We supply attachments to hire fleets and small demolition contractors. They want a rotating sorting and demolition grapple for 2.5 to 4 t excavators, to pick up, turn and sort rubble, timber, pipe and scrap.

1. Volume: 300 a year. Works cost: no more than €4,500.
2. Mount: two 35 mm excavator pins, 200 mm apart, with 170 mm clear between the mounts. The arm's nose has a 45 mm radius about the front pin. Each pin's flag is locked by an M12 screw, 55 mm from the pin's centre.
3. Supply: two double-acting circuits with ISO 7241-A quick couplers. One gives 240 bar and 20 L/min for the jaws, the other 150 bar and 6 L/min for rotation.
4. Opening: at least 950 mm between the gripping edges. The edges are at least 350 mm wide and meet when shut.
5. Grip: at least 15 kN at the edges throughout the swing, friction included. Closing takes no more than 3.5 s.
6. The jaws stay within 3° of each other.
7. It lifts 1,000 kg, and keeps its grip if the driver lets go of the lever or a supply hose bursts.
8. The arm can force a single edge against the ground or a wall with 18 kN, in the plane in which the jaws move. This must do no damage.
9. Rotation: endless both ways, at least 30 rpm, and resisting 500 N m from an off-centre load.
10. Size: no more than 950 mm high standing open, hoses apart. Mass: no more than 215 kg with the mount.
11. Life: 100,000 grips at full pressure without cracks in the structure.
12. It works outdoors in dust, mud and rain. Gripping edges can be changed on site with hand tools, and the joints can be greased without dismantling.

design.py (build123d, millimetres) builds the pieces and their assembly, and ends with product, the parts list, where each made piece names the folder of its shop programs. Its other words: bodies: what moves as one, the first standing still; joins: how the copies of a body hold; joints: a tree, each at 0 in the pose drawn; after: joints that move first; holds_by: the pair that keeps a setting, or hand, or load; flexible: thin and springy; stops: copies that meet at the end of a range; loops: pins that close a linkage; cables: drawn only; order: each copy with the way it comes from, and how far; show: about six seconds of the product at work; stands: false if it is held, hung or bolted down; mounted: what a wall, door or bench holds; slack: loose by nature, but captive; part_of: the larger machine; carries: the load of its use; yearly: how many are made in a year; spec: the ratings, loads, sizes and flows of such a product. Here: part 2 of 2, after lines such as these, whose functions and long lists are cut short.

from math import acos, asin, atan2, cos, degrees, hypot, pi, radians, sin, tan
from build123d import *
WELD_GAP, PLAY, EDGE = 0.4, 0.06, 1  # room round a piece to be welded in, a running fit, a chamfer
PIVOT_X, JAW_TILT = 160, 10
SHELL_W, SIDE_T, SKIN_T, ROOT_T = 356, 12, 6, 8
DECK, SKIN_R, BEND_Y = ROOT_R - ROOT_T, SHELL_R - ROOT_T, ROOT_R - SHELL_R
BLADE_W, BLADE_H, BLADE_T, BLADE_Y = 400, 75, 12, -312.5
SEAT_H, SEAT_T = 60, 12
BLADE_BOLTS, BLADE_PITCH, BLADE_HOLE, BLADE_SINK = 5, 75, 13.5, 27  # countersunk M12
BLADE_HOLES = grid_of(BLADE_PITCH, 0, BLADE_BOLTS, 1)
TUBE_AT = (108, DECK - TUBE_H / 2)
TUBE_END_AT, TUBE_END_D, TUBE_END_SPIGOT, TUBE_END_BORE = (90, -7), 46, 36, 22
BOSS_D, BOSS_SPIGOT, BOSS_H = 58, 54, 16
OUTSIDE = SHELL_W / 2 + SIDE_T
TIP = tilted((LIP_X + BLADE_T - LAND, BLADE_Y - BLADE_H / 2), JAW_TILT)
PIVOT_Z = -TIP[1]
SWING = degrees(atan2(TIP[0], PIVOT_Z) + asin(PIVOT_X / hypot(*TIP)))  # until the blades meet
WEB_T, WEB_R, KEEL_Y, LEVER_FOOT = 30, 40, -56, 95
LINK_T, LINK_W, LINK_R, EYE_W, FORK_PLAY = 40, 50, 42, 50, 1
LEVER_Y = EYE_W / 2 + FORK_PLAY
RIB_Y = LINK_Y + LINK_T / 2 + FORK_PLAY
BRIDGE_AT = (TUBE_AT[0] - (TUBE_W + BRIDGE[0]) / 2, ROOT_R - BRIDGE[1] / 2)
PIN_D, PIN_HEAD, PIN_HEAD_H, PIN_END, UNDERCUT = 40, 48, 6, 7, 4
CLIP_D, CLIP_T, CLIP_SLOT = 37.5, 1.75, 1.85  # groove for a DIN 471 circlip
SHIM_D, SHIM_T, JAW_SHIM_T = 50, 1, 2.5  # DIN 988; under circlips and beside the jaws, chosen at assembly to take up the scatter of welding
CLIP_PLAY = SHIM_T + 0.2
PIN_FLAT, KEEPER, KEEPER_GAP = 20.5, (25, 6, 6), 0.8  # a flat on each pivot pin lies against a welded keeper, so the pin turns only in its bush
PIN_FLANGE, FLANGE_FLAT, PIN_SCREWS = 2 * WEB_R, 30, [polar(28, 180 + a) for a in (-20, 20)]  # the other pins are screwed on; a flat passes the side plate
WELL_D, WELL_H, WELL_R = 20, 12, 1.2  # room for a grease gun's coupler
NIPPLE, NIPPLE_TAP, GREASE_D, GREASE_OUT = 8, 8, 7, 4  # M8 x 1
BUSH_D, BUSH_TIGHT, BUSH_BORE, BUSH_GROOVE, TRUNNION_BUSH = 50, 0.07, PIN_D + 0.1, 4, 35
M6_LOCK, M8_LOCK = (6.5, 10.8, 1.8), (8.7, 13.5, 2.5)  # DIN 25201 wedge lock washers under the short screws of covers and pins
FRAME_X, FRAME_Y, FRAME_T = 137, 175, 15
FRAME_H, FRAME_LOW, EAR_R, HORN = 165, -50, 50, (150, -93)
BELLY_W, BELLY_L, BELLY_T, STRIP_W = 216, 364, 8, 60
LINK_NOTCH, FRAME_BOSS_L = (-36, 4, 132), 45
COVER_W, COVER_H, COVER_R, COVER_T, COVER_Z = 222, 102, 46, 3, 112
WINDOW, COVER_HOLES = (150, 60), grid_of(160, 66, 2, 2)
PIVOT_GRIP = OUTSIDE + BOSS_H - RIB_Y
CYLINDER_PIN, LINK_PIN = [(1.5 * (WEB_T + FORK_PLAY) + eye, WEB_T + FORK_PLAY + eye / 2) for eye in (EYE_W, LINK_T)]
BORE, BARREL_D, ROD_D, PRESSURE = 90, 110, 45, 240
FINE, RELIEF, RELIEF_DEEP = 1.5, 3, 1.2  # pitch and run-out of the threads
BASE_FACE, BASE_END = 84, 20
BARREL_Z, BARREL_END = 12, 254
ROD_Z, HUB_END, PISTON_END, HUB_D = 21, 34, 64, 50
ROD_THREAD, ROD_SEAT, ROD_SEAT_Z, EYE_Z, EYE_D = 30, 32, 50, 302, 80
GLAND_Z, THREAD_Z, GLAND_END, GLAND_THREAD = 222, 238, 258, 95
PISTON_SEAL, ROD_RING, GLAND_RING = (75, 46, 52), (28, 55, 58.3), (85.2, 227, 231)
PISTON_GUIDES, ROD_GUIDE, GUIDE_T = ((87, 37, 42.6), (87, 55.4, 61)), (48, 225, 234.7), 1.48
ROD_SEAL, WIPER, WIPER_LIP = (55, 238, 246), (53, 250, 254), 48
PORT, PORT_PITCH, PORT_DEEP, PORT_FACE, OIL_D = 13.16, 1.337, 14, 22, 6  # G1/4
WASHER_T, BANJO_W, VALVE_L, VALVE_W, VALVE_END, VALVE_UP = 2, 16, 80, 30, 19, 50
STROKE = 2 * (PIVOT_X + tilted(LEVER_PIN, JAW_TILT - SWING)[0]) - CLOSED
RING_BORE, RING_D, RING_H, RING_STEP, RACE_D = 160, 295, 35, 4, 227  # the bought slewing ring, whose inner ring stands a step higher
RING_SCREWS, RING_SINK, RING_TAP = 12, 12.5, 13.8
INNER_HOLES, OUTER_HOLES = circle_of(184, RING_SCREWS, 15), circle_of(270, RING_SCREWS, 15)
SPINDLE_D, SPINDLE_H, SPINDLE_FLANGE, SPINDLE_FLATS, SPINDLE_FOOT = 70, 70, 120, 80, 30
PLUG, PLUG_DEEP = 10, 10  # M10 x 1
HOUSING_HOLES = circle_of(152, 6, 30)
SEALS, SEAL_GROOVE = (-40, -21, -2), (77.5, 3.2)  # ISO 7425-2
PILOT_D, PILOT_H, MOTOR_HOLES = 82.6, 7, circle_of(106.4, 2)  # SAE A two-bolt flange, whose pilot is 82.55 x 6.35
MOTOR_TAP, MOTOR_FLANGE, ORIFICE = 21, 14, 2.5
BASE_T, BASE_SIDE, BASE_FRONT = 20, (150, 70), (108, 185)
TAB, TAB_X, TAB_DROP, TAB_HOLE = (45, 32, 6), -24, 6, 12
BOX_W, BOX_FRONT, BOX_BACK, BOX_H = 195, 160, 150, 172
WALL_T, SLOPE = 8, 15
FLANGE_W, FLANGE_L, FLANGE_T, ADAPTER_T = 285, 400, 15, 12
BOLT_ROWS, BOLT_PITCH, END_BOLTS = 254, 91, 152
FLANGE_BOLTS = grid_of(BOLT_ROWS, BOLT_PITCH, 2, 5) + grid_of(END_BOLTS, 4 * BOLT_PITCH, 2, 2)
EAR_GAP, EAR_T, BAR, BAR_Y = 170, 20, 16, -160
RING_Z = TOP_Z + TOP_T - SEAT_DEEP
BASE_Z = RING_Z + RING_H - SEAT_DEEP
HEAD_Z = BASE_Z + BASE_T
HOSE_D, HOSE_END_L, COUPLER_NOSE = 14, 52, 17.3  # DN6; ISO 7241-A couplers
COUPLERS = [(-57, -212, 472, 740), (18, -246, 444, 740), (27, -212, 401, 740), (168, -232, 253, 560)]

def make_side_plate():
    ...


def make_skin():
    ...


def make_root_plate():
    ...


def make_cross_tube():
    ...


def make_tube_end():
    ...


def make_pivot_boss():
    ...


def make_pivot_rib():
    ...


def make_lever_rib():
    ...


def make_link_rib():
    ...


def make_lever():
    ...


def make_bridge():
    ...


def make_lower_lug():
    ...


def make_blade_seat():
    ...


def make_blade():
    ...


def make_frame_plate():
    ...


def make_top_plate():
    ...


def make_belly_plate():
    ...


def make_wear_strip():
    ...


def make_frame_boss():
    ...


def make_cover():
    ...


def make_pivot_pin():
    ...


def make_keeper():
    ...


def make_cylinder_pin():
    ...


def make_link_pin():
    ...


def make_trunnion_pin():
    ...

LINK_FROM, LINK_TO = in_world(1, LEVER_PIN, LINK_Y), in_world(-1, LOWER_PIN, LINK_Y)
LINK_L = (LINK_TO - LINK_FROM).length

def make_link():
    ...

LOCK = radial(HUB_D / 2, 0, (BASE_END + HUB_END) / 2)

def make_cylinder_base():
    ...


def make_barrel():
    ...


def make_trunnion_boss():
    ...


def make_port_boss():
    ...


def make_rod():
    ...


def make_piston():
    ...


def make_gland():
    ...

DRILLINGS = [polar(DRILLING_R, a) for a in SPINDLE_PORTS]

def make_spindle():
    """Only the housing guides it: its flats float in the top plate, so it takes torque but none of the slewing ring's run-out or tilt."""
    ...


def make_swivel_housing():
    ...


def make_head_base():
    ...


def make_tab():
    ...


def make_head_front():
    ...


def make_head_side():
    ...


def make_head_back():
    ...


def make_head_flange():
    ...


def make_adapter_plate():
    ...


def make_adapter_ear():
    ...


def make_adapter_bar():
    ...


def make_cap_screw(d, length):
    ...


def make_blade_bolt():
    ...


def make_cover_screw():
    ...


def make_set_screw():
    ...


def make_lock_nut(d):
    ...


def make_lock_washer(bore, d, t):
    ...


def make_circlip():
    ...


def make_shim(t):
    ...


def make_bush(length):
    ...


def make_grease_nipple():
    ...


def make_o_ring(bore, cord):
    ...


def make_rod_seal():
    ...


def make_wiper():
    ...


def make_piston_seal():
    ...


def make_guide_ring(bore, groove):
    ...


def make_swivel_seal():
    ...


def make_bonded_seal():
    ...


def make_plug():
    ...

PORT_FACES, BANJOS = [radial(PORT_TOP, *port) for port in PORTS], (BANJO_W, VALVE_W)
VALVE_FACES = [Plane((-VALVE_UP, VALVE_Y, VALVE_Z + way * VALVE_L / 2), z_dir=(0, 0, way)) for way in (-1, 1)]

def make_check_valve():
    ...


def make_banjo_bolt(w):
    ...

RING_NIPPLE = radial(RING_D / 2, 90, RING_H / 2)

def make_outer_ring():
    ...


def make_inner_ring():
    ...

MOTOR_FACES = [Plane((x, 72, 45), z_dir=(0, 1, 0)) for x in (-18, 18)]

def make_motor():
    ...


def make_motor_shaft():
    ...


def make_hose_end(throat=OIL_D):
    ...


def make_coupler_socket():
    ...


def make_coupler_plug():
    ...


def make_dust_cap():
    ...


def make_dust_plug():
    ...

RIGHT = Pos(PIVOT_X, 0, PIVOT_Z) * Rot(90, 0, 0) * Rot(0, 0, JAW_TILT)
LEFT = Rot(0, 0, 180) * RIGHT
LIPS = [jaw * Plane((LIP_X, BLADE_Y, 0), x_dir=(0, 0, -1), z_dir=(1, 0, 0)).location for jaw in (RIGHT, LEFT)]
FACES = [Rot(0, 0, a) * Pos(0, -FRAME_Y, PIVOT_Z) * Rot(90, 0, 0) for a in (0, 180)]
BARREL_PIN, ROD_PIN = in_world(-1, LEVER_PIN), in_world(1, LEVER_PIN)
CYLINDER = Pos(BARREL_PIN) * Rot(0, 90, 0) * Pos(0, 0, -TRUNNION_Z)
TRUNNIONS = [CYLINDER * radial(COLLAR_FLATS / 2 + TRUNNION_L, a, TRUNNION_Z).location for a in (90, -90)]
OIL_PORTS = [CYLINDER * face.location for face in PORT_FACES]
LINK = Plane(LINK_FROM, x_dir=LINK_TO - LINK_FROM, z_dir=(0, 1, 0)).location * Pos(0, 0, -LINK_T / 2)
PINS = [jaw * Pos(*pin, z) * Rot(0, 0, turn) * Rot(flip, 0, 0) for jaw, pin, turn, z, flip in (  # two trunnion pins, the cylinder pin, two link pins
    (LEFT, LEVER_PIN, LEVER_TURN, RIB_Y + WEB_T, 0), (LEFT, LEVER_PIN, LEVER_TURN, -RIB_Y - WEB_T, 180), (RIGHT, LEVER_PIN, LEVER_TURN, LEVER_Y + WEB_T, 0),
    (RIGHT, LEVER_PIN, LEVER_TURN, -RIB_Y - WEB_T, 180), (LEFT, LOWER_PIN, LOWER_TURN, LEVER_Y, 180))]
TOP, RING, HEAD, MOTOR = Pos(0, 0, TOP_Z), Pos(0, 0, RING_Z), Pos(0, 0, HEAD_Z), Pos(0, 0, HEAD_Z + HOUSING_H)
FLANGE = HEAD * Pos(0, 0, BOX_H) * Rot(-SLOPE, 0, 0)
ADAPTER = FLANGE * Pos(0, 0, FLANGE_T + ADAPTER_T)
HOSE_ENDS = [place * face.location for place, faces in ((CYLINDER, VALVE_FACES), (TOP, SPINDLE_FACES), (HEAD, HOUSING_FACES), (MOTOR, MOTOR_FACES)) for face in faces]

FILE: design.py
HANGING = [Pos(*at[:3]) * Rot(0, 0, turn) for at, turn in zip(COUPLERS, (180, 180, 0, 0))]


def ends(at, y):
    """A round piece on each side of each jaw, facing outward."""
    return [jaw * Pos(*at) * Rot(0, flip, 0) * Pos(0, 0, y) for jaw in (RIGHT, LEFT) for flip in (0, 180)]


def copies(piece, places):
    return [place * piece for place in places]


PIVOTS = ends((0, 0), OUTSIDE + BOSS_H)

if __name__ == "__main__":
    blade_bolts = [lip * Pos(*p) for lip in LIPS for p in BLADE_HOLES]
    covers = [face * Pos(0, COVER_Z) for face in FACES]
    cover_screws = [cover * Pos(*p, COVER_T) for cover in covers for p in COVER_HOLES]
    pin_screws = [pin * Pos(*p, PIN_HEAD_H) for pin in PINS for p in PIN_SCREWS]
    assembly = Compound(children=[
        *copies(make_side_plate(), [jaw * Pos(0, 0, z) for jaw in (RIGHT, LEFT) for z in (SHELL_W / 2, -OUTSIDE)]),  # Side plate
        *copies(make_skin(), (RIGHT, LEFT)),  # Skin
        *copies(make_root_plate(), [jaw * Pos(0, DECK) * Rot(-90, 0, 0) for jaw in (RIGHT, LEFT)]),  # Root plate
        *copies(make_cross_tube(), (RIGHT * Pos(*TUBE_AT), LEFT * Pos(*TUBE_AT))),  # Cross tube
        *copies(make_tube_end(), ends(TUBE_END_AT, OUTSIDE)),  # Tube end
        *copies(make_pivot_boss(), ends((0, 0), OUTSIDE)),  # Pivot boss
        RIGHT * Pos(0, 0, RIB_Y) * make_pivot_rib(),  # Pivot rib-1
        *copies(make_lever_rib(), [jaw * Pos(0, 0, -RIB_Y - WEB_T) for jaw in (RIGHT, LEFT)]),  # Lever rib
        LEFT * Pos(0, 0, RIB_Y) * make_link_rib(),  # Link rib-1
        *copies(make_lever(), [RIGHT * Pos(0, 0, z) for z in (LEVER_Y, -LEVER_Y - WEB_T)]),  # Lever
        *copies(make_bridge(), [RIGHT * Pos(*BRIDGE_AT, z) for z in (LEVER_Y + WEB_T, -RIB_Y)]),  # Bridge
        LEFT * Pos(0, 0, LEVER_Y) * make_lower_lug(),  # Lower lug-1
        *copies(make_blade_seat(), [lip * Pos(0, 0, -SEAT_T) for lip in LIPS]),  # Blade seat
        *copies(make_blade(), LIPS),  # Blade
        *copies(make_blade_bolt(), [p * Pos(0, 0, BLADE_T) for p in blade_bolts]),  # Blade bolt
        *copies(make_lock_nut(12), [p * Pos(0, 0, -SEAT_T) * Rot(180, 0, 0) for p in blade_bolts]),  # Blade nut
        *copies(make_frame_plate(), [face * Pos(0, 0, -FRAME_T) for face in FACES]),  # Frame plate
        TOP * make_top_plate(),  # Top plate-1
        Pos(0, 0, PIVOT_Z + FRAME_LOW - BELLY_T) * make_belly_plate(),  # Belly plate-1
        Pos(0, 0, PIVOT_Z + FRAME_LOW - BELLY_T - SKIN_T) * make_wear_strip(),  # Wear strip-1
        *copies(make_frame_boss(), ends((0, 0), FRAME_Y)),  # Frame boss
        *copies(make_bush(FRAME_BOSS_L), ends((0, 0), FRAME_Y)),  # Pivot bush
        *copies(make_shim(JAW_SHIM_T), ends((0, 0), SHELL_W / 2 - JAW_SHIM_T)),  # Jaw shim
        *copies(make_cover(), covers),  # Cover
        *copies(make_lock_washer(*M6_LOCK), cover_screws),  # Cover lock washer
        *copies(make_cover_screw(), [p * Pos(0, 0, M6_LOCK[2]) for p in cover_screws]),  # Cover screw
        *copies(make_pivot_pin(), PIVOTS),  # Pivot pin
        *copies(make_shim(SHIM_T), [p * Pos(0, 0, -PIVOT_GRIP - SHIM_T) for p in PIVOTS]),  # Pin shim
        *copies(make_circlip(), [p * Pos(0, 0, -PIVOT_GRIP - CLIP_PLAY - CLIP_SLOT) for p in PIVOTS]),  # Circlip
        *copies(make_keeper(), [p * Pos(0, -PIN_FLAT - KEEPER_GAP - KEEPER[1] / 2) for p in PIVOTS]),  # Keeper
        *copies(make_trunnion_pin(), PINS[:2]),  # Trunnion pin
        PINS[2] * make_cylinder_pin(),  # Cylinder pin-1
        *copies(make_link_pin(), PINS[3:]),  # Link pin
        *copies(make_lock_washer(*M8_LOCK), pin_screws),  # Pin lock washer
        *copies(make_cap_screw(8, 25), [p * Pos(0, 0, M8_LOCK[2]) for p in pin_screws]),  # Pin screw
        *copies(make_grease_nipple(), [*[p * Pos(0, 0, PIN_HEAD_H - WELL_H) for p in PIVOTS + PINS], RING * RING_NIPPLE.location]),  # Grease nipple
        LINK * make_link(),  # Link-1
        *copies(make_bush(LINK_T), [LINK * Pos(x, 0, LINK_T) for x in (0, LINK_L)]),  # Link bush
        Pos(ROD_PIN) * Rot(90, 0, 0) * Pos(0, 0, EYE_W / 2) * make_bush(EYE_W),  # Eye bush-1
        CYLINDER * make_cylinder_base(),  # Cylinder base-1
        CYLINDER * make_barrel(),  # Barrel-1
        *copies(make_trunnion_boss(), TRUNNIONS),  # Trunnion boss
        *copies(make_bush(TRUNNION_BUSH), TRUNNIONS),  # Trunnion bush
        *copies(make_port_boss(), OIL_PORTS),  # Port boss
        CYLINDER * make_rod(),  # Rod-1
        CYLINDER * make_piston(),  # Piston-1
        CYLINDER * LOCK.location * make_set_screw(),  # Set screw-1
        CYLINDER * make_gland(),  # Gland-1
        CYLINDER * Pos(0, 0, PISTON_SEAL[1]) * make_piston_seal(),  # Piston seal-1
        CYLINDER * Pos(0, 0, sum(ROD_RING[1:]) / 2) * make_o_ring(28, 2.5),  # Piston O-ring-1
        CYLINDER * Pos(0, 0, sum(GLAND_RING[1:]) / 2) * make_o_ring(85, 3),  # Gland O-ring-1
        CYLINDER * Pos(0, 0, ROD_SEAL[2]) * Rot(180, 0, 0) * make_rod_seal(),  # Rod seal-1
        CYLINDER * Pos(0, 0, WIPER[1]) * make_wiper(),  # Wiper-1
        *copies(make_guide_ring(PISTON_GUIDES[0][0], PISTON_GUIDES[0]), [CYLINDER * Pos(0, 0, z0 + 0.1) for d, z0, z1 in PISTON_GUIDES]),  # Piston guide
        CYLINDER * Pos(0, 0, ROD_GUIDE[1] + 0.1) * make_guide_ring(ROD_GUIDE[0] - 2 * GUIDE_T, ROD_GUIDE),  # Rod guide-1
        CYLINDER * make_check_valve(),  # Check valve-1
        *copies(make_bonded_seal(), [p * Pos(0, 0, z) for p, w in zip(OIL_PORTS, BANJOS) for z in (0, WASHER_T + w)]),  # Bonded seal
        OIL_PORTS[0] * Pos(0, 0, BANJO_W + 2 * WASHER_T) * make_banjo_bolt(BANJO_W),  # Short banjo bolt-1
        OIL_PORTS[1] * Pos(0, 0, VALVE_W + 2 * WASHER_T) * make_banjo_bolt(VALVE_W),  # Banjo bolt-1
        TOP * make_spindle(),  # Spindle-1
        *copies(make_plug(), [TOP * Pos(*p, -SPINDLE_FOOT) * Rot(180, 0, 0) for p in DRILLINGS]),  # Plug
        RING * make_outer_ring(),  # Bearing outer ring-1
        RING * make_inner_ring(),  # Bearing inner ring-1
        *copies(make_cap_screw(10, 40), [TOP * Pos(*p) * Rot(180, 0, 0) for p in OUTER_HOLES]),  # Outer ring screw
        *copies(make_cap_screw(10, 30), [RING * Pos(*p, RING_STEP + RING_SINK) * Rot(180, 0, 0) for p in INNER_HOLES]),  # Inner ring screw
        HEAD * make_swivel_housing(),  # Swivel housing-1
        *copies(make_cap_screw(8, 25), [MOTOR * Pos(*p) for p in HOUSING_HOLES]),  # Housing screw

        *copies(make_swivel_seal(), [HEAD * Pos(0, 0, z) for z in SEALS]),  # Swivel seal
        MOTOR * make_motor(),  # Motor-1
        MOTOR * make_motor_shaft(),  # Motor shaft-1
        *copies(make_cap_screw(12, 30), [MOTOR * Pos(*p, MOTOR_FLANGE) for p in MOTOR_HOLES]),  # Motor screw
        Pos(0, 0, BASE_Z) * make_head_base(),  # Head base-1
        Pos(TAB_X, -BASE_FRONT[1], BASE_Z - TAB_DROP) * Rot(90, 0, 0) * make_tab(),  # Tab-1

        HEAD * Pos(0, WALL_T - BOX_FRONT) * Rot(90, 0, 0) * make_head_front(),  # Head front-1
        HEAD * Pos(0, BOX_BACK) * Rot(90, 0, 0) * make_head_back(),  # Head back-1
        *copies(make_head_side(), [HEAD * Plane.YZ.offset(x).location for x in (BOX_W / 2 - WALL_T, -BOX_W / 2)]),  # Head side
        FLANGE * make_head_flange(),  # Head flange-1
        FLANGE * Pos(0, 0, FLANGE_T) * make_adapter_plate(),  # Adapter plate-1
        *copies(make_adapter_ear(), [ADAPTER * Plane.YZ.offset(x).location for x in (EAR_GAP / 2, -EAR_GAP / 2 - EAR_T)]),  # Adapter ear
        ADAPTER * Pos(0, BAR_Y) * make_adapter_bar(),  # Adapter bar-1
        *copies(make_cap_screw(10, 40), [ADAPTER * Pos(*p) for p in FLANGE_BOLTS]),  # Adapter bolt
        *copies(make_lock_nut(10), [FLANGE * Pos(*p) * Rot(180, 0, 0) for p in FLANGE_BOLTS]),  # Adapter nut
        *copies(make_hose_end(), HOSE_ENDS[:6]),  # Hose end
        *copies(make_hose_end(ORIFICE), HOSE_ENDS[6:]),  # Restrictor end
        *copies(make_coupler_socket(), HANGING[0::2]),  # Coupler socket
        *copies(make_coupler_plug(), HANGING[1::2]),  # Coupler plug
        HANGING[0] * make_dust_plug(),  # Blue dust plug-1
        HANGING[1] * make_dust_cap(),  # Blue dust cap-1
        HANGING[2] * make_dust_plug(),  # Red dust plug-1
        HANGING[3] * make_dust_cap(),  # Red dust cap-1
    ])


# ---- Product

S355, WEAR, ALLOY = "structural steel S355", "wear steel 450 HB", "alloy steel 42CrMo4"
BLUE, BLACKED, FLAKE = "#1f2f9e paint", "blackened steel", "black zinc flake"
X, Y, Z = (1, 0, 0), (0, 1, 0), (0, 0, 1)


def of(name, *numbers):
    return [f"{name}-{n}" for n in numbers]


def run(name, last, first=1):
    return of(name, *range(first, last + 1))


def made(*names, material=S355, finish=BLUE, **more):
    return {name: {"folder": name.lower().replace(" ", "_"), "material": material, "finish": finish, **more} for name in names}


def bought(name, material, finish, grams, *threads):
    return {"bought": name, "material": material, "finish": finish, "grams": grams, **({"threads": list(threads)} if threads else {})}


def thread(male, d, pitch, start, end):
    return {"male": male, "d": d, "pitch": pitch, "from": start, "to": end}


def ports(faces):
    return [thread(False, PORT, PORT_PITCH, face.origin, face.offset(-PORT_DEEP).origin) for face in faces]


def put(names, way=Z, travel=100):
    return {"put": [names] if isinstance(names, str) else names, "from": way, "travel": travel}


def axis_of(place, sign=1):
    return place.z_axis.direction * sign


def pin_parts(k):
    return [PIN_NAMES[k - 1], f"Grease nipple-{4 + k}", *of("Pin lock washer", 2 * k - 1, 2 * k), *of("Pin screw", 2 * k - 1, 2 * k)]


def jaw_parts(n, *pins):
    pairs = [c for name in ("Side plate", "Tube end", "Pivot boss", "Pivot pin", "Jaw shim", "Grease nipple", "Keeper", "Pin shim", "Circlip") for c in of(name, 2 * n - 1, 2 * n)]
    return [*pairs, *WEBS[n], *[f"{name}-{n}" for name in ("Skin", "Root plate", "Cross tube", "Blade seat", "Blade")], *[c for k in pins for c in pin_parts(k)],
            *[c for name in ("Blade bolt", "Blade nut") for c in run(name, BLADE_BOLTS * n, BLADE_BOLTS * (n - 1) + 1)]]


def jaw_welds(n):
    skin, root, tube, seat = (f"{name}-{n}" for name in ("Skin", "Root plate", "Cross tube", "Blade seat"))
    sides = [(f"Side plate-{k}", other) for k in (2 * n - 1, 2 * n) for other in (skin, root, tube, seat, f"Tube end-{k}", f"Pivot boss-{k}")]
    return [(other, tube) for other in (*WEBS[n], root, skin)] + [(web, root) for web in WEBS[n] if not web.startswith(("Lower lug", "Bridge"))] + sides + [(skin, seat)]


def jaw_steps(n):
    jaw, a, b = (RIGHT, LEFT)[n - 1], 2 * n - 1, 2 * n
    near, far, out = axis_of(jaw), axis_of(jaw, -1), jaw.x_axis.direction
    return [put(f"Cross tube-{n}"), *[put(web, near, 350) for web in WEBS[n]],  # the tube's ends are welded all round before the root plate covers them
            *[put(f"{name}-{k}", way) for name in ("Side plate", "Tube end", "Pivot boss", "Keeper") for k, way in ((a, near), (b, far))],
            put(f"Root plate-{n}", out, 200), put(f"Skin-{n}", out, 300), put(f"Blade seat-{n}", out)]


def pin_steps(k, *way_out):
    """A flanged pin goes in with its nipple, and is screwed on."""
    pin, nipple, *fasteners = pin_parts(k)
    out, length = axis_of(PINS[k - 1]), (CYLINDER_PIN if k == 3 else LINK_PIN)[0]
    return [{"group": f"pin {k}", "steps": [put(pin), put(nipple, out)]}, {"put": [f"@pin {k}"], "path": [out * length, *way_out]},
            *[{"put": pair, "path": [out * (27 if way_out else length), *way_out]} for pair in (fasteners[:2], fasteners[2:])]]


def outward(name):
    """The four copies at the pivots go in along y."""
    return [put(of(name, 1, 4), (0, -1, 0)), put(of(name, 2, 3), Y)]


def secure(k, *way_out):
    """Shim and circlip come in sideways and go over the end of pivot pin k."""
    return [{"put": [f"{name}-{k}"], "path": [axis_of(PIVOTS[k - 1], -lift - 0.3), *way_out]} for name, lift in (("Pin shim", PIN_END), ("Circlip", PIN_END - CLIP_PLAY))]


def leaving(body, k, sign=1):
    """The point at which a hose leaves hose end k."""
    return [body, (HOSE_ENDS[k - 1] * Pos(0, 0, HOSE_END_L)).position, axis_of(HOSE_ENDS[k - 1], sign)]


def supply_hose(n, k, *route):
    return [leaving("head", k), *[["head", at, way] for at, way in route], [f"coupler {n}", COUPLERS[n - 1][:3], (0, 0, -1)]]


def over_the_top(n, k, behind, top, before, *window):
    """Hose n rises behind the head, passes between the ears and falls in front."""
    y, lift = COUPLERS[n - 1][1::2]
    return supply_hose(n, k, *[((x, BOX_BACK, HEAD_Z + z), Y) for x, z in window], ((*behind, 690), Z), (((behind[0] + before) / 2, -10, top), (0, -1, 0.1)), ((before, y, lift), (0, -0.25, -1)))


def cylinder_hose(k, side, reach):
    """A loop of 40 radius or more, which rolls as the barrel moves."""
    return [leaving("frame", k + 2), ["frame", (side * 75, -146, PIVOT_Z + 145), (side, 0, 0)], ["frame", (side * (reach - 45), -148, PIVOT_Z + 145), (side, 0, 0)],
            ["frame", (side * reach, -118, PIVOT_Z + 116), (0, 0.9, -1)], leaving("barrel", k, -1)]


WEBS = {1: ["Lever rib-1", "Bridge-2", "Lever-2", "Lever-1", "Bridge-1", "Pivot rib-1"], 2: ["Lever rib-2", "Lower lug-1", "Link rib-1"]}
PIN_NAMES = [*run("Trunnion pin", 2), "Cylinder pin-1", *run("Link pin", 2)]
COUPLER_PARTS = [("Coupler socket-1", "Blue dust plug-1"), ("Coupler plug-1", "Blue dust cap-1"), ("Coupler socket-2", "Red dust plug-1"), ("Coupler plug-2", "Red dust cap-1")]
LIFTED = {"hose 1": -70, "hose 2": -80, "hose 3": -65, "hose 4": -70}
ALONG_LINK, NORMAL = (LINK_FROM - LINK_TO).normalized(), axis_of(FLANGE)
BEARING = "sealed crossed roller slewing ring 160 x 295 x 35, static 173 kN, tilting 19.7 kNm"
ORBITAL = "orbital hydraulic motor 160 cm3, SAE A flange, splined shaft 6 x 26 x 32, flanged double counterbalance valve with reliefs at 210 bar"
WELDS = [  # MAG; the wear steel is preheated
    *jaw_welds(1), *jaw_welds(2), *zip(run("Bridge", 2), run("Lever", 2)), ("Bridge-1", "Pivot rib-1"), ("Bridge-2", "Lever rib-1"), *zip(run("Keeper", 4), run("Pivot boss", 4)),
    *[(plate, other) for plate in run("Frame plate", 2) for other in ("Top plate-1", "Belly plate-1")], ("Wear strip-1", "Belly plate-1"),
    *zip(run("Frame boss", 4), of("Frame plate", 1, 2, 2, 1)),
    *[(other, "Head base-1") for other in ("Tab-1", "Head front-1", "Head back-1", *run("Head side", 2))],
    *[(side, other) for side in run("Head side", 2) for other in ("Head front-1", "Head back-1", "Head flange-1")], ("Head front-1", "Head flange-1"), ("Head back-1", "Head flange-1"),
    *[(ear, other) for ear in run("Adapter ear", 2) for other in ("Adapter plate-1", "Adapter bar-1")], ("Adapter bar-1", "Adapter plate-1"),
    *[(other, "Barrel-1") for other in ("Cylinder base-1", *run("Trunnion boss", 2), *run("Port boss", 2))]]
# Dust caps are sold tight and drawn at the size of their seats
PRESSED = [*zip(run("Pivot bush", 4), run("Frame boss", 4)), *zip(run("Trunnion bush", 2), run("Trunnion boss", 2)), ("Eye bush-1", "Rod-1"), *[(bush, "Link-1") for bush in run("Link bush", 2)], *COUPLER_PARTS]
CLIPPED = zip(run("Circlip", 4), run("Pivot pin", 4))

product = {
    "name": "Rotating sorting and demolition grapple",
    "yearly": 300,
    "pieces": {
        # 42CrMo4 is bought quenched and tempered, and none of it is welded
        **made("Side plate", "Skin", "Root plate", "Pivot rib", "Lever rib", "Link rib", "Lever", "Lower lug", "Blade seat", "Frame plate", "Top plate", "Wear strip", material=WEAR),
        **made("Link", "Pivot pin", material=ALLOY),
        **made("Cross tube", "Bridge", "Tube end", "Pivot boss", "Keeper", "Frame boss", "Belly plate", "Cylinder base", "Trunnion boss", "Port boss"),
        **made("Head base", "Tab", "Head front", "Head back", "Head side", "Head flange"),
        **made("Adapter plate", "Adapter ear", "Adapter bar", finish="zinc steel"),
        **made("Blade", material=WEAR, finish="black paint"),
        **made("Cover", finish="black paint"),
        **made("Cylinder pin", "Link pin", "Trunnion pin", material=ALLOY, finish=BLACKED),
        **made("Spindle", material=ALLOY, finish="chrome"),
        **made("Swivel housing", material="ductile iron", finish=BLACKED),
        **made("Barrel", threads=[thread(False, GLAND_THREAD, FINE, (0, 0, THREAD_Z), (0, 0, BARREL_END))]),
        **made("Gland", material="ductile iron", finish=BLACKED, threads=[thread(True, GLAND_THREAD, FINE, (0, 0, THREAD_Z), (0, 0, BARREL_END - RELIEF))]),
        **made("Rod", material=ALLOY, finish="chrome", threads=[thread(True, ROD_THREAD, FINE, (0, 0, ROD_Z), (0, 0, ROD_SEAT_Z - RELIEF))]),
        **made("Piston", material="ductile iron", finish="cast iron", threads=[thread(False, ROD_THREAD, FINE, (0, 0, BASE_END), (0, 0, ROD_SEAT_Z - EDGE))]),
        # Screws are class 10.9. Those without a lock nut or lock washer, and the gland, go in with thread-locking compound, which is no join here
        "Blade bolt": {"bought": "ISO10642 M12x40", "finish": FLAKE}, "Adapter bolt": {"bought": "ISO4762 M10x40", "finish": "zinc steel"},
        "Blade nut": bought("nylon-insert nut ISO 7040 M12, class 10", "zinc steel", "zinc steel", 17, thread(False, 12, 1.75, (0, 0, 0), (0, 0, 14.4))),
        "Adapter nut": bought("nylon-insert nut ISO 7040 M10, class 10", "zinc steel", "zinc steel", 11, thread(False, 10, 1.5, (0, 0, 0), (0, 0, 11.4))),
        **{name: {"bought": f"ISO4762 {size}", "finish": FLAKE}
           for name, size in (("Outer ring screw", "M10x40"), ("Inner ring screw", "M10x30"), ("Housing screw", "M8x25"), ("Pin screw", "M8x25"), ("Motor screw", "M12x30"))},
        "Cover screw": {"bought": "ISO7380 M6x12", "finish": FLAKE}, "Set screw": {"bought": "ISO4026 M6x10"},
        "Cover lock washer": bought("wedge lock washer pair M6, DIN 25201, 6.5 x 10.8 x 1.8", "steel", FLAKE, 0.7),
        "Pin lock washer": bought("wedge lock washer pair M8, DIN 25201, 8.7 x 13.5 x 2.5", "steel", FLAKE, 1.5),
        # O-rings are 90 Shore A
        "Piston O-ring": {"bought": "ORING 28x2.5", "material": "rubber NBR"}, "Gland O-ring": {"bought": "ORING 85x3", "material": "rubber NBR"},
        "Swivel seal": bought("double-acting rotary seal 70 x 77.5 x 3.2 for swivel joints, polyurethane on a nitrile energiser, 350 bar", "TPU", "blue", 4),
        "Circlip": bought("shaft circlip DIN 471 40 x 1.75, groove 37.5 x 1.85", "spring steel", "blackened spring steel", 6),
        "Pin shim": bought("shim ring 40 x 50 x 1, steel, DIN 988", "steel", "bright steel", 6),
        "Jaw shim": bought("hardened support washer 40 x 50 x 2.5, DIN 988", "spring steel", "bright steel", 14),
        **{name: bought(f"case-hardened steel bush 40 x 50 x {length}, 58 HRC, ground, with grease groove", "case-hardening steel 16MnCr5", "ground steel", round(5.4 * length))
           for name, length in (("Pivot bush", FRAME_BOSS_L), ("Link bush", LINK_T), ("Trunnion bush", TRUNNION_BUSH), ("Eye bush", EYE_W))},
        "Piston guide": {**bought("split piston guide ring 90 x 87 x 5.4, glass-filled polyamide", "PA6-GF30", "black", 3), "flexible": True},
        "Rod guide": {**bought("split rod guide ring 45 x 48 x 9.5, glass-filled polyamide", "PA6-GF30", "black", 3), "flexible": True},
        "Grease nipple": bought("straight cone-head greaser M8 x 1", "zinc steel", "zinc steel", 4, thread(True, NIPPLE, 1, (0, 0, -5.5), (0, 0, 0))),
        "Rod seal": bought("hydraulic rod seal 45 x 55 x 7, polyurethane u-cup, 400 bar", "TPU", "blue", 5),
        "Wiper": bought("rod wiper 45 x 53 x 4, nitrile", "rubber NBR", "black", 3),
        "Piston seal": bought("double-acting piston seal 90 x 75 x 6, nitrile with fabric face, 400 bar", "rubber NBR", "black", 14),
        "Bonded seal": bought("steel sealing washer with a nitrile lip for G1/4, 400 bar", "zinc steel", "zinc steel", 2),
        "Plug": bought("screw plug M10x1 with captive seal, hexagon socket 5, 400 bar", "zinc steel", "zinc steel", 8, thread(True, PLUG, 1, (0, 0, -8), (0, 0, 0))),
        "Check valve": bought("double counterbalance valve for cylinders (pilot checks with shock reliefs at 280 bar), with pipe and banjo eye, G1/4, 350 bar", "zinc steel", "zinc steel", 1400, *ports(VALVE_FACES)),
        **{name: bought(f"banjo bolt G1/4 x {w + 16}", "zinc steel", "zinc steel", w + 25, thread(True, PORT, PORT_PITCH, (0, 0, -w - 16), (0, 0, -w - 2))) for name, w in zip(("Short banjo bolt", "Banjo bolt"), BANJOS)},
        "Bearing outer ring": bought(BEARING, "bearing steel", BLUE, 6200, *[thread(False, 10, 1.5, (*p, 0), (*p, RING_H - RING_STEP)) for p in OUTER_HOLES],
                                     thread(False, NIPPLE, 1, RING_NIPPLE.origin, RING_NIPPLE.offset(-NIPPLE_TAP).origin)),
        "Bearing inner ring": bought(BEARING, "bearing steel", "ground steel", 4900),
        "Motor": bought(ORBITAL, "cast iron", "black paint", 7000, *ports(MOTOR_FACES)),
        "Motor shaft": bought(ORBITAL, "steel", "ground steel", 500),
        # Stud, swivel nut and ferrule are one piece here
        **{name: bought(f"crimped hose end DN6 with swivel stud G1/4{more} and captive seal, 400 bar", "zinc steel", "zinc steel", 85, thread(True, PORT, PORT_PITCH, (0, 0, -12), (0, 0, 0)))
           for name, more in (("Hose end", ""), ("Restrictor end", f", {ORIFICE} mm orifice"))},
        "Coupler socket": bought("quick coupler socket ISO 7241-A 3/8 on a crimped hose end DN6, 300 bar", "zinc steel", "zinc steel", 230),
        "Coupler plug": bought("quick coupler plug ISO 7241-A 3/8 on a crimped hose end DN6, 300 bar", "zinc steel", "zinc steel", 150),
        **{f"{colour} dust {kind}": bought(f"dust {kind} with strap for ISO 7241-A 3/8, {colour.lower()}", "TPE", finish, 10)
           for colour, finish in (("Blue", "#2f86e0 plastic"), ("Red", "#d42028 plastic")) for kind in ("plug", "cap")},
    },
    "bodies": {
        "head": ["Head base-1"],
        "frame": [*run("Frame plate", 2), "Top plate-1", "Belly plate-1", "Wear strip-1", *run("Frame boss", 4), *run("Pivot bush", 4), *run("Cover", 2), *run("Cover lock washer", 8), *run("Cover screw", 8),
                  "Spindle-1", *run("Plug", 2), "Bearing outer ring-1", *run("Outer ring screw", RING_SCREWS), "Grease nipple-10", "Motor shaft-1", *of("Hose end", 3, 4)],
        "right jaw": jaw_parts(1, 3, 4),
        "left jaw": jaw_parts(2, 1, 2, 5),
        "link": ["Link-1", *run("Link bush", 2)],
        "barrel": ["Barrel-1", "Cylinder base-1", *run("Trunnion boss", 2), *run("Trunnion bush", 2), *run("Port boss", 2), "Gland-1", "Gland O-ring-1", "Rod guide-1", "Rod seal-1", "Wiper-1",
                   "Check valve-1", *run("Bonded seal", 4), "Short banjo bolt-1", "Banjo bolt-1", *run("Hose end", 2)],
        "rod": ["Rod-1", "Eye bush-1", "Piston-1", "Set screw-1", "Piston seal-1", *run("Piston guide", 2), "Piston O-ring-1"],
        **{f"coupler {n}": list(parts) for n, parts in enumerate(COUPLER_PARTS, 1)},
    },
    "joins": [[a, b, "weld"] for a, b in WELDS] + [[a, b, "press"] for a, b in PRESSED] + [[a, b, "snap"] for a, b in CLIPPED],
    "joints": [
        # Like the rotators of other small grapples it has no brake: the motor resists 535 Nm up to its valve's reliefs, and creeps under a steady torque
        {"name": "rotate", "type": "hinge", "on": "head", "moves": "frame", "at": (0, 0, RING_Z + RING_H / 2), "axis": Z, "after": LIFTED},
        {"name": "right pivot", "type": "hinge", "on": "frame", "moves": "right jaw", "at": (PIVOT_X, 0, PIVOT_Z), "axis": Y},
        {"name": "left pivot", "type": "hinge", "on": "frame", "moves": "left jaw", "at": (-PIVOT_X, 0, PIVOT_Z), "axis": (0, -1, 0)},
        {"name": "link pin", "type": "hinge", "on": "right jaw", "moves": "link", "at": LINK_FROM, "axis": Y},
        {"name": "barrel pin", "type": "hinge", "on": "left jaw", "moves": "barrel", "at": BARREL_PIN, "axis": Y},
        # What holds is oil, which the check valve traps on both sides of the piston seal
        {"name": "stroke", "type": "slide", "on": "barrel", "moves": "rod", "at": ROD_PIN, "axis": X, "range": [0, STROKE], "holds_by": ["Piston seal-1", "Barrel-1"]},
        *[{"name": f"hose {n}", "type": "hinge", "on": "head", "moves": f"coupler {n}", "at": (x, y, lift), "axis": X, "range": [LIFTED[f"hose {n}"], 0], "slack": True, "holds_by": "hand",
           "after": {"hose 2": LIFTED["hose 2"]} if n == 3 else {}}
          for n, (x, y, z, lift) in enumerate(COUPLERS, 1)],
    ],
    "loops": [{"between": ["link", "left jaw"], "at": LINK_TO, "axis": Y}, {"between": ["rod", "right jaw"], "at": ROD_PIN, "axis": Y}],
    "stops": [{"joint": "stroke", "at": 0, "between": ["Piston-1", "Cylinder base-1"]}, {"joint": "stroke", "at": STROKE, "between": ["Blade-1", "Blade-2"]}],
    # Compact two-wire hose DN6, 280 bar, least bend radius 40. The blue pair of couplers feeds the jaws, the red pair the motor
    "cables": [{"d": HOSE_D, "finish": "black rubber", "through": route} for route in (
        cylinder_hose(1, -1, 235), cylinder_hose(2, 1, 228),
        over_the_top(1, 5, (-58, 255), 880, -57, (-60, 82)), over_the_top(2, 6, (5, 285), 878, 5, (70, 66)), over_the_top(3, 8, (34, 255), 862, 28),
        supply_hose(4, 7, ((-35, 235, 690), (0.1, 0.2, 1)), ((50, 190, 818), (1, -0.6, 0.1)), ((150, 30, 730), (0.25, -1, -0.9)), ((176, -200, 520), (0, -0.4, -1))))],
    # Each weldment is bored and painted before anything is fitted to it, which is no step here
    "order": [
        put("Top plate-1"), put("Frame plate-1", (0, -1, 0)), put("Frame plate-2", Y), *outward("Frame boss"), put("Belly plate-1", (0, 0, -1)), put("Wear strip-1", (0, 0, -1)), *outward("Pivot bush"),
        {"group": "head", "steps": [put("Head base-1"), put("Tab-1", (0, -1, 0)), put(run("Head side", 2)), put("Head front-1", (0, -1, 0)), put("Head back-1", Y), put("Head flange-1"),
                                    put(["Bearing outer ring-1", "Bearing inner ring-1"], (0, 0, -1)), put(run("Inner ring screw", RING_SCREWS), (0, 0, -1)), put("Grease nipple-10", Y)]},
        put("@head"), {"put": run("Outer ring screw", RING_SCREWS), "path": [(0, 0, -45), (350, 0, 0)]},
        {"group": "link", "steps": [put("Link-1"), put(run("Link bush", 2), Y)]},
        {"group": "right jaw", "steps": [*jaw_steps(1), put("@link", ALONG_LINK * -1), *pin_steps(4)]},
        {"put": ["@right jaw"], "path": [(0, 0, 45), ALONG_LINK * 450]},  # lifted, so the pins' flanges pass over the frame bosses
        {"group": "gland", "steps": [put("Gland-1"), put("Gland O-ring-1", (-1, 0, 0)), put("Rod guide-1", (-1, 0, 0)), put("Rod seal-1", X), put("Wiper-1", X)]},
        {"group": "piston", "steps": [put("Piston-1"), put("Piston seal-1", X), put("Piston guide-1", (-1, 0, 0)), put("Piston guide-2", X)]},
        {"group": "rod", "steps": [put("Rod-1"), put("Eye bush-1", Y), put("@gland", (-1, 0, 0), 250),
                                   put("Piston O-ring-1", (-1, 0, 0)), put("@piston", (-1, 0, 0)), put("Set screw-1", (0, 0, -1))]},
        {"group": "cylinder", "steps": [
            put("Barrel-1"), *[put(f"Port boss-{k}", axis_of(p)) for k, p in enumerate(OIL_PORTS, 1)], *[put(f"Trunnion boss-{k}", axis_of(p)) for k, p in enumerate(TRUNNIONS, 1)],
            put("Cylinder base-1", (-1, 0, 0)), *[put(f"Trunnion bush-{k}", axis_of(p)) for k, p in enumerate(TRUNNIONS, 1)], put("@rod", X, 250),
            *[put(names, (0, -1, 0)) for names in (of("Bonded seal", 1, 3), "Check valve-1", of("Bonded seal", 2, 4), "Banjo bolt-1")], put("Short banjo bolt-1", axis_of(OIL_PORTS[0])),
            put("Hose end-1", (-1, 0, 0), 150)]},
        {"group": "left jaw", "steps": [*jaw_steps(2), put("@cylinder", X, 250), *pin_steps(1), *pin_steps(2)]},

        {"put": ["@left jaw"], "path": [(0, 0, 45), (-400, 0, 0)]},
        put(run("Jaw shim", 4), Z, 80), *outward("Pivot pin"), *outward("Grease nipple"),
        *[step for k in (1, 2) for step in secure(k, (0, 0, -150))], *[step for k in (3, 4) for step in secure(k, (-25, 0, 120), (-150, 0, 0))],
        *pin_steps(5, (0, 0, -150)), *pin_steps(3, (0, 0, 45), (200, 0, 40)), put("Hose end-2", X, 150),
        {"group": "swivel", "steps": [put("Swivel housing-1"), put(run("Swivel seal", 3)), put("Spindle-1", (0, 0, -1)), put(run("Plug", 2), (0, 0, -1)),
                                      *[put(f"Hose end-{k}", axis_of(HOSE_ENDS[k - 1])) for k in (5, 6)]]},
        put("@swivel", Z, 350), put(run("Housing screw", len(HOUSING_HOLES)), Z, 250), {"put": of("Hose end", 3, 4), "path": [(0, -14, 0), (0, 0, -25), (0, -150, 0)]},
        {"group": "motor", "steps": [put(["Motor-1", "Motor shaft-1"]), put(run("Restrictor end", 2), Y)]},
        put("@motor", Z, 280), put(run("Motor screw", 2), Z, 240),
        {"group": "adapter", "steps": [put("Adapter plate-1"), put(run("Adapter ear", 2), NORMAL), put("Adapter bar-1", NORMAL)]},

        put("@adapter", NORMAL), put(run("Adapter bolt", len(FLANGE_BOLTS)), NORMAL),
        *[{"put": [f"Adapter nut-{k}"], "path": [NORMAL * -16, (x, 0, 0) if abs(x) > END_BOLTS / 2 else FLANGE.y_axis.direction * y]} for k, (x, y) in enumerate(FLANGE_BOLTS, 1)],
        *[put(names, axis_of(lip, sign), 50) for n, lip in enumerate(LIPS) for names, sign in (
            (f"Blade-{n + 1}", 1), (run("Blade bolt", BLADE_BOLTS * (n + 1), BLADE_BOLTS * n + 1), 1), (run("Blade nut", BLADE_BOLTS * (n + 1), BLADE_BOLTS * n + 1), -1))],
        *[put(names, axis_of(face)) for n, face in enumerate(FACES, 1) for names in (f"Cover-{n}", run("Cover lock washer", 4 * n, 4 * n - 3), run("Cover screw", 4 * n, 4 * n - 3))],
        *[step for n in (3, 1, 2, 4) for step in ({"group": f"coupler {n}", "steps": [put(name, (0, 0, -1)) for name in COUPLER_PARTS[n - 1]]}, put(f"@coupler {n}", (0, -1, 0)))],
    ],
    "show": [{"move": LIFTED, "seconds": 0.8}, {"move": {"stroke": STROKE}, "seconds": 1.6}, {"move": {"rotate": 180}, "seconds": 2.2}, {"move": {"stroke": 0}, "seconds": 1.4}],
    # At work it hangs on the arm's two pins; set down, it stands on its open blades
    "stands": False, "mounted": run("Adapter ear", 2), "part_of": "mini excavator",
    "carries": [{"on": run("Blade", 2), "newtons": 10000}],  # in use with the jaws shut round the load
    "spec": {
        "size": [1100, None, 845], "grams": 233500,
        "work": [{"drive": "stroke", "by": "fluid", "out": "right pivot", "travel": SWING, "newtons": 2 * 10000 * 454, "rated": pi / 4 * BORE**2 * PRESSURE / 10}],
        "loads": [{"in": "Barrel-1", "bar": PRESSURE}, {"in": "Swivel housing-1", "bar": PRESSURE},
                  *[{"on": f"Blade-{n}", "newtons": 18600, "way": (0.6 * side, 0, 0.8), "at": (side * (PIVOT_X + TIP[0]), 0, 0)} for n, side in ((1, 1), (2, -1))]],
        "flows": [{"of": "hydraulic oil", "bar": PRESSURE, "in": (HOSE_ENDS[k + 2] * Pos(0, 0, 5)).position, "out": (HOSE_ENDS[k] * Pos(0, 0, 5)).position, "bore": 4} for k in (2, 3)],
        "mates": [["Swivel housing-1", "G1/4"]],
    },
}
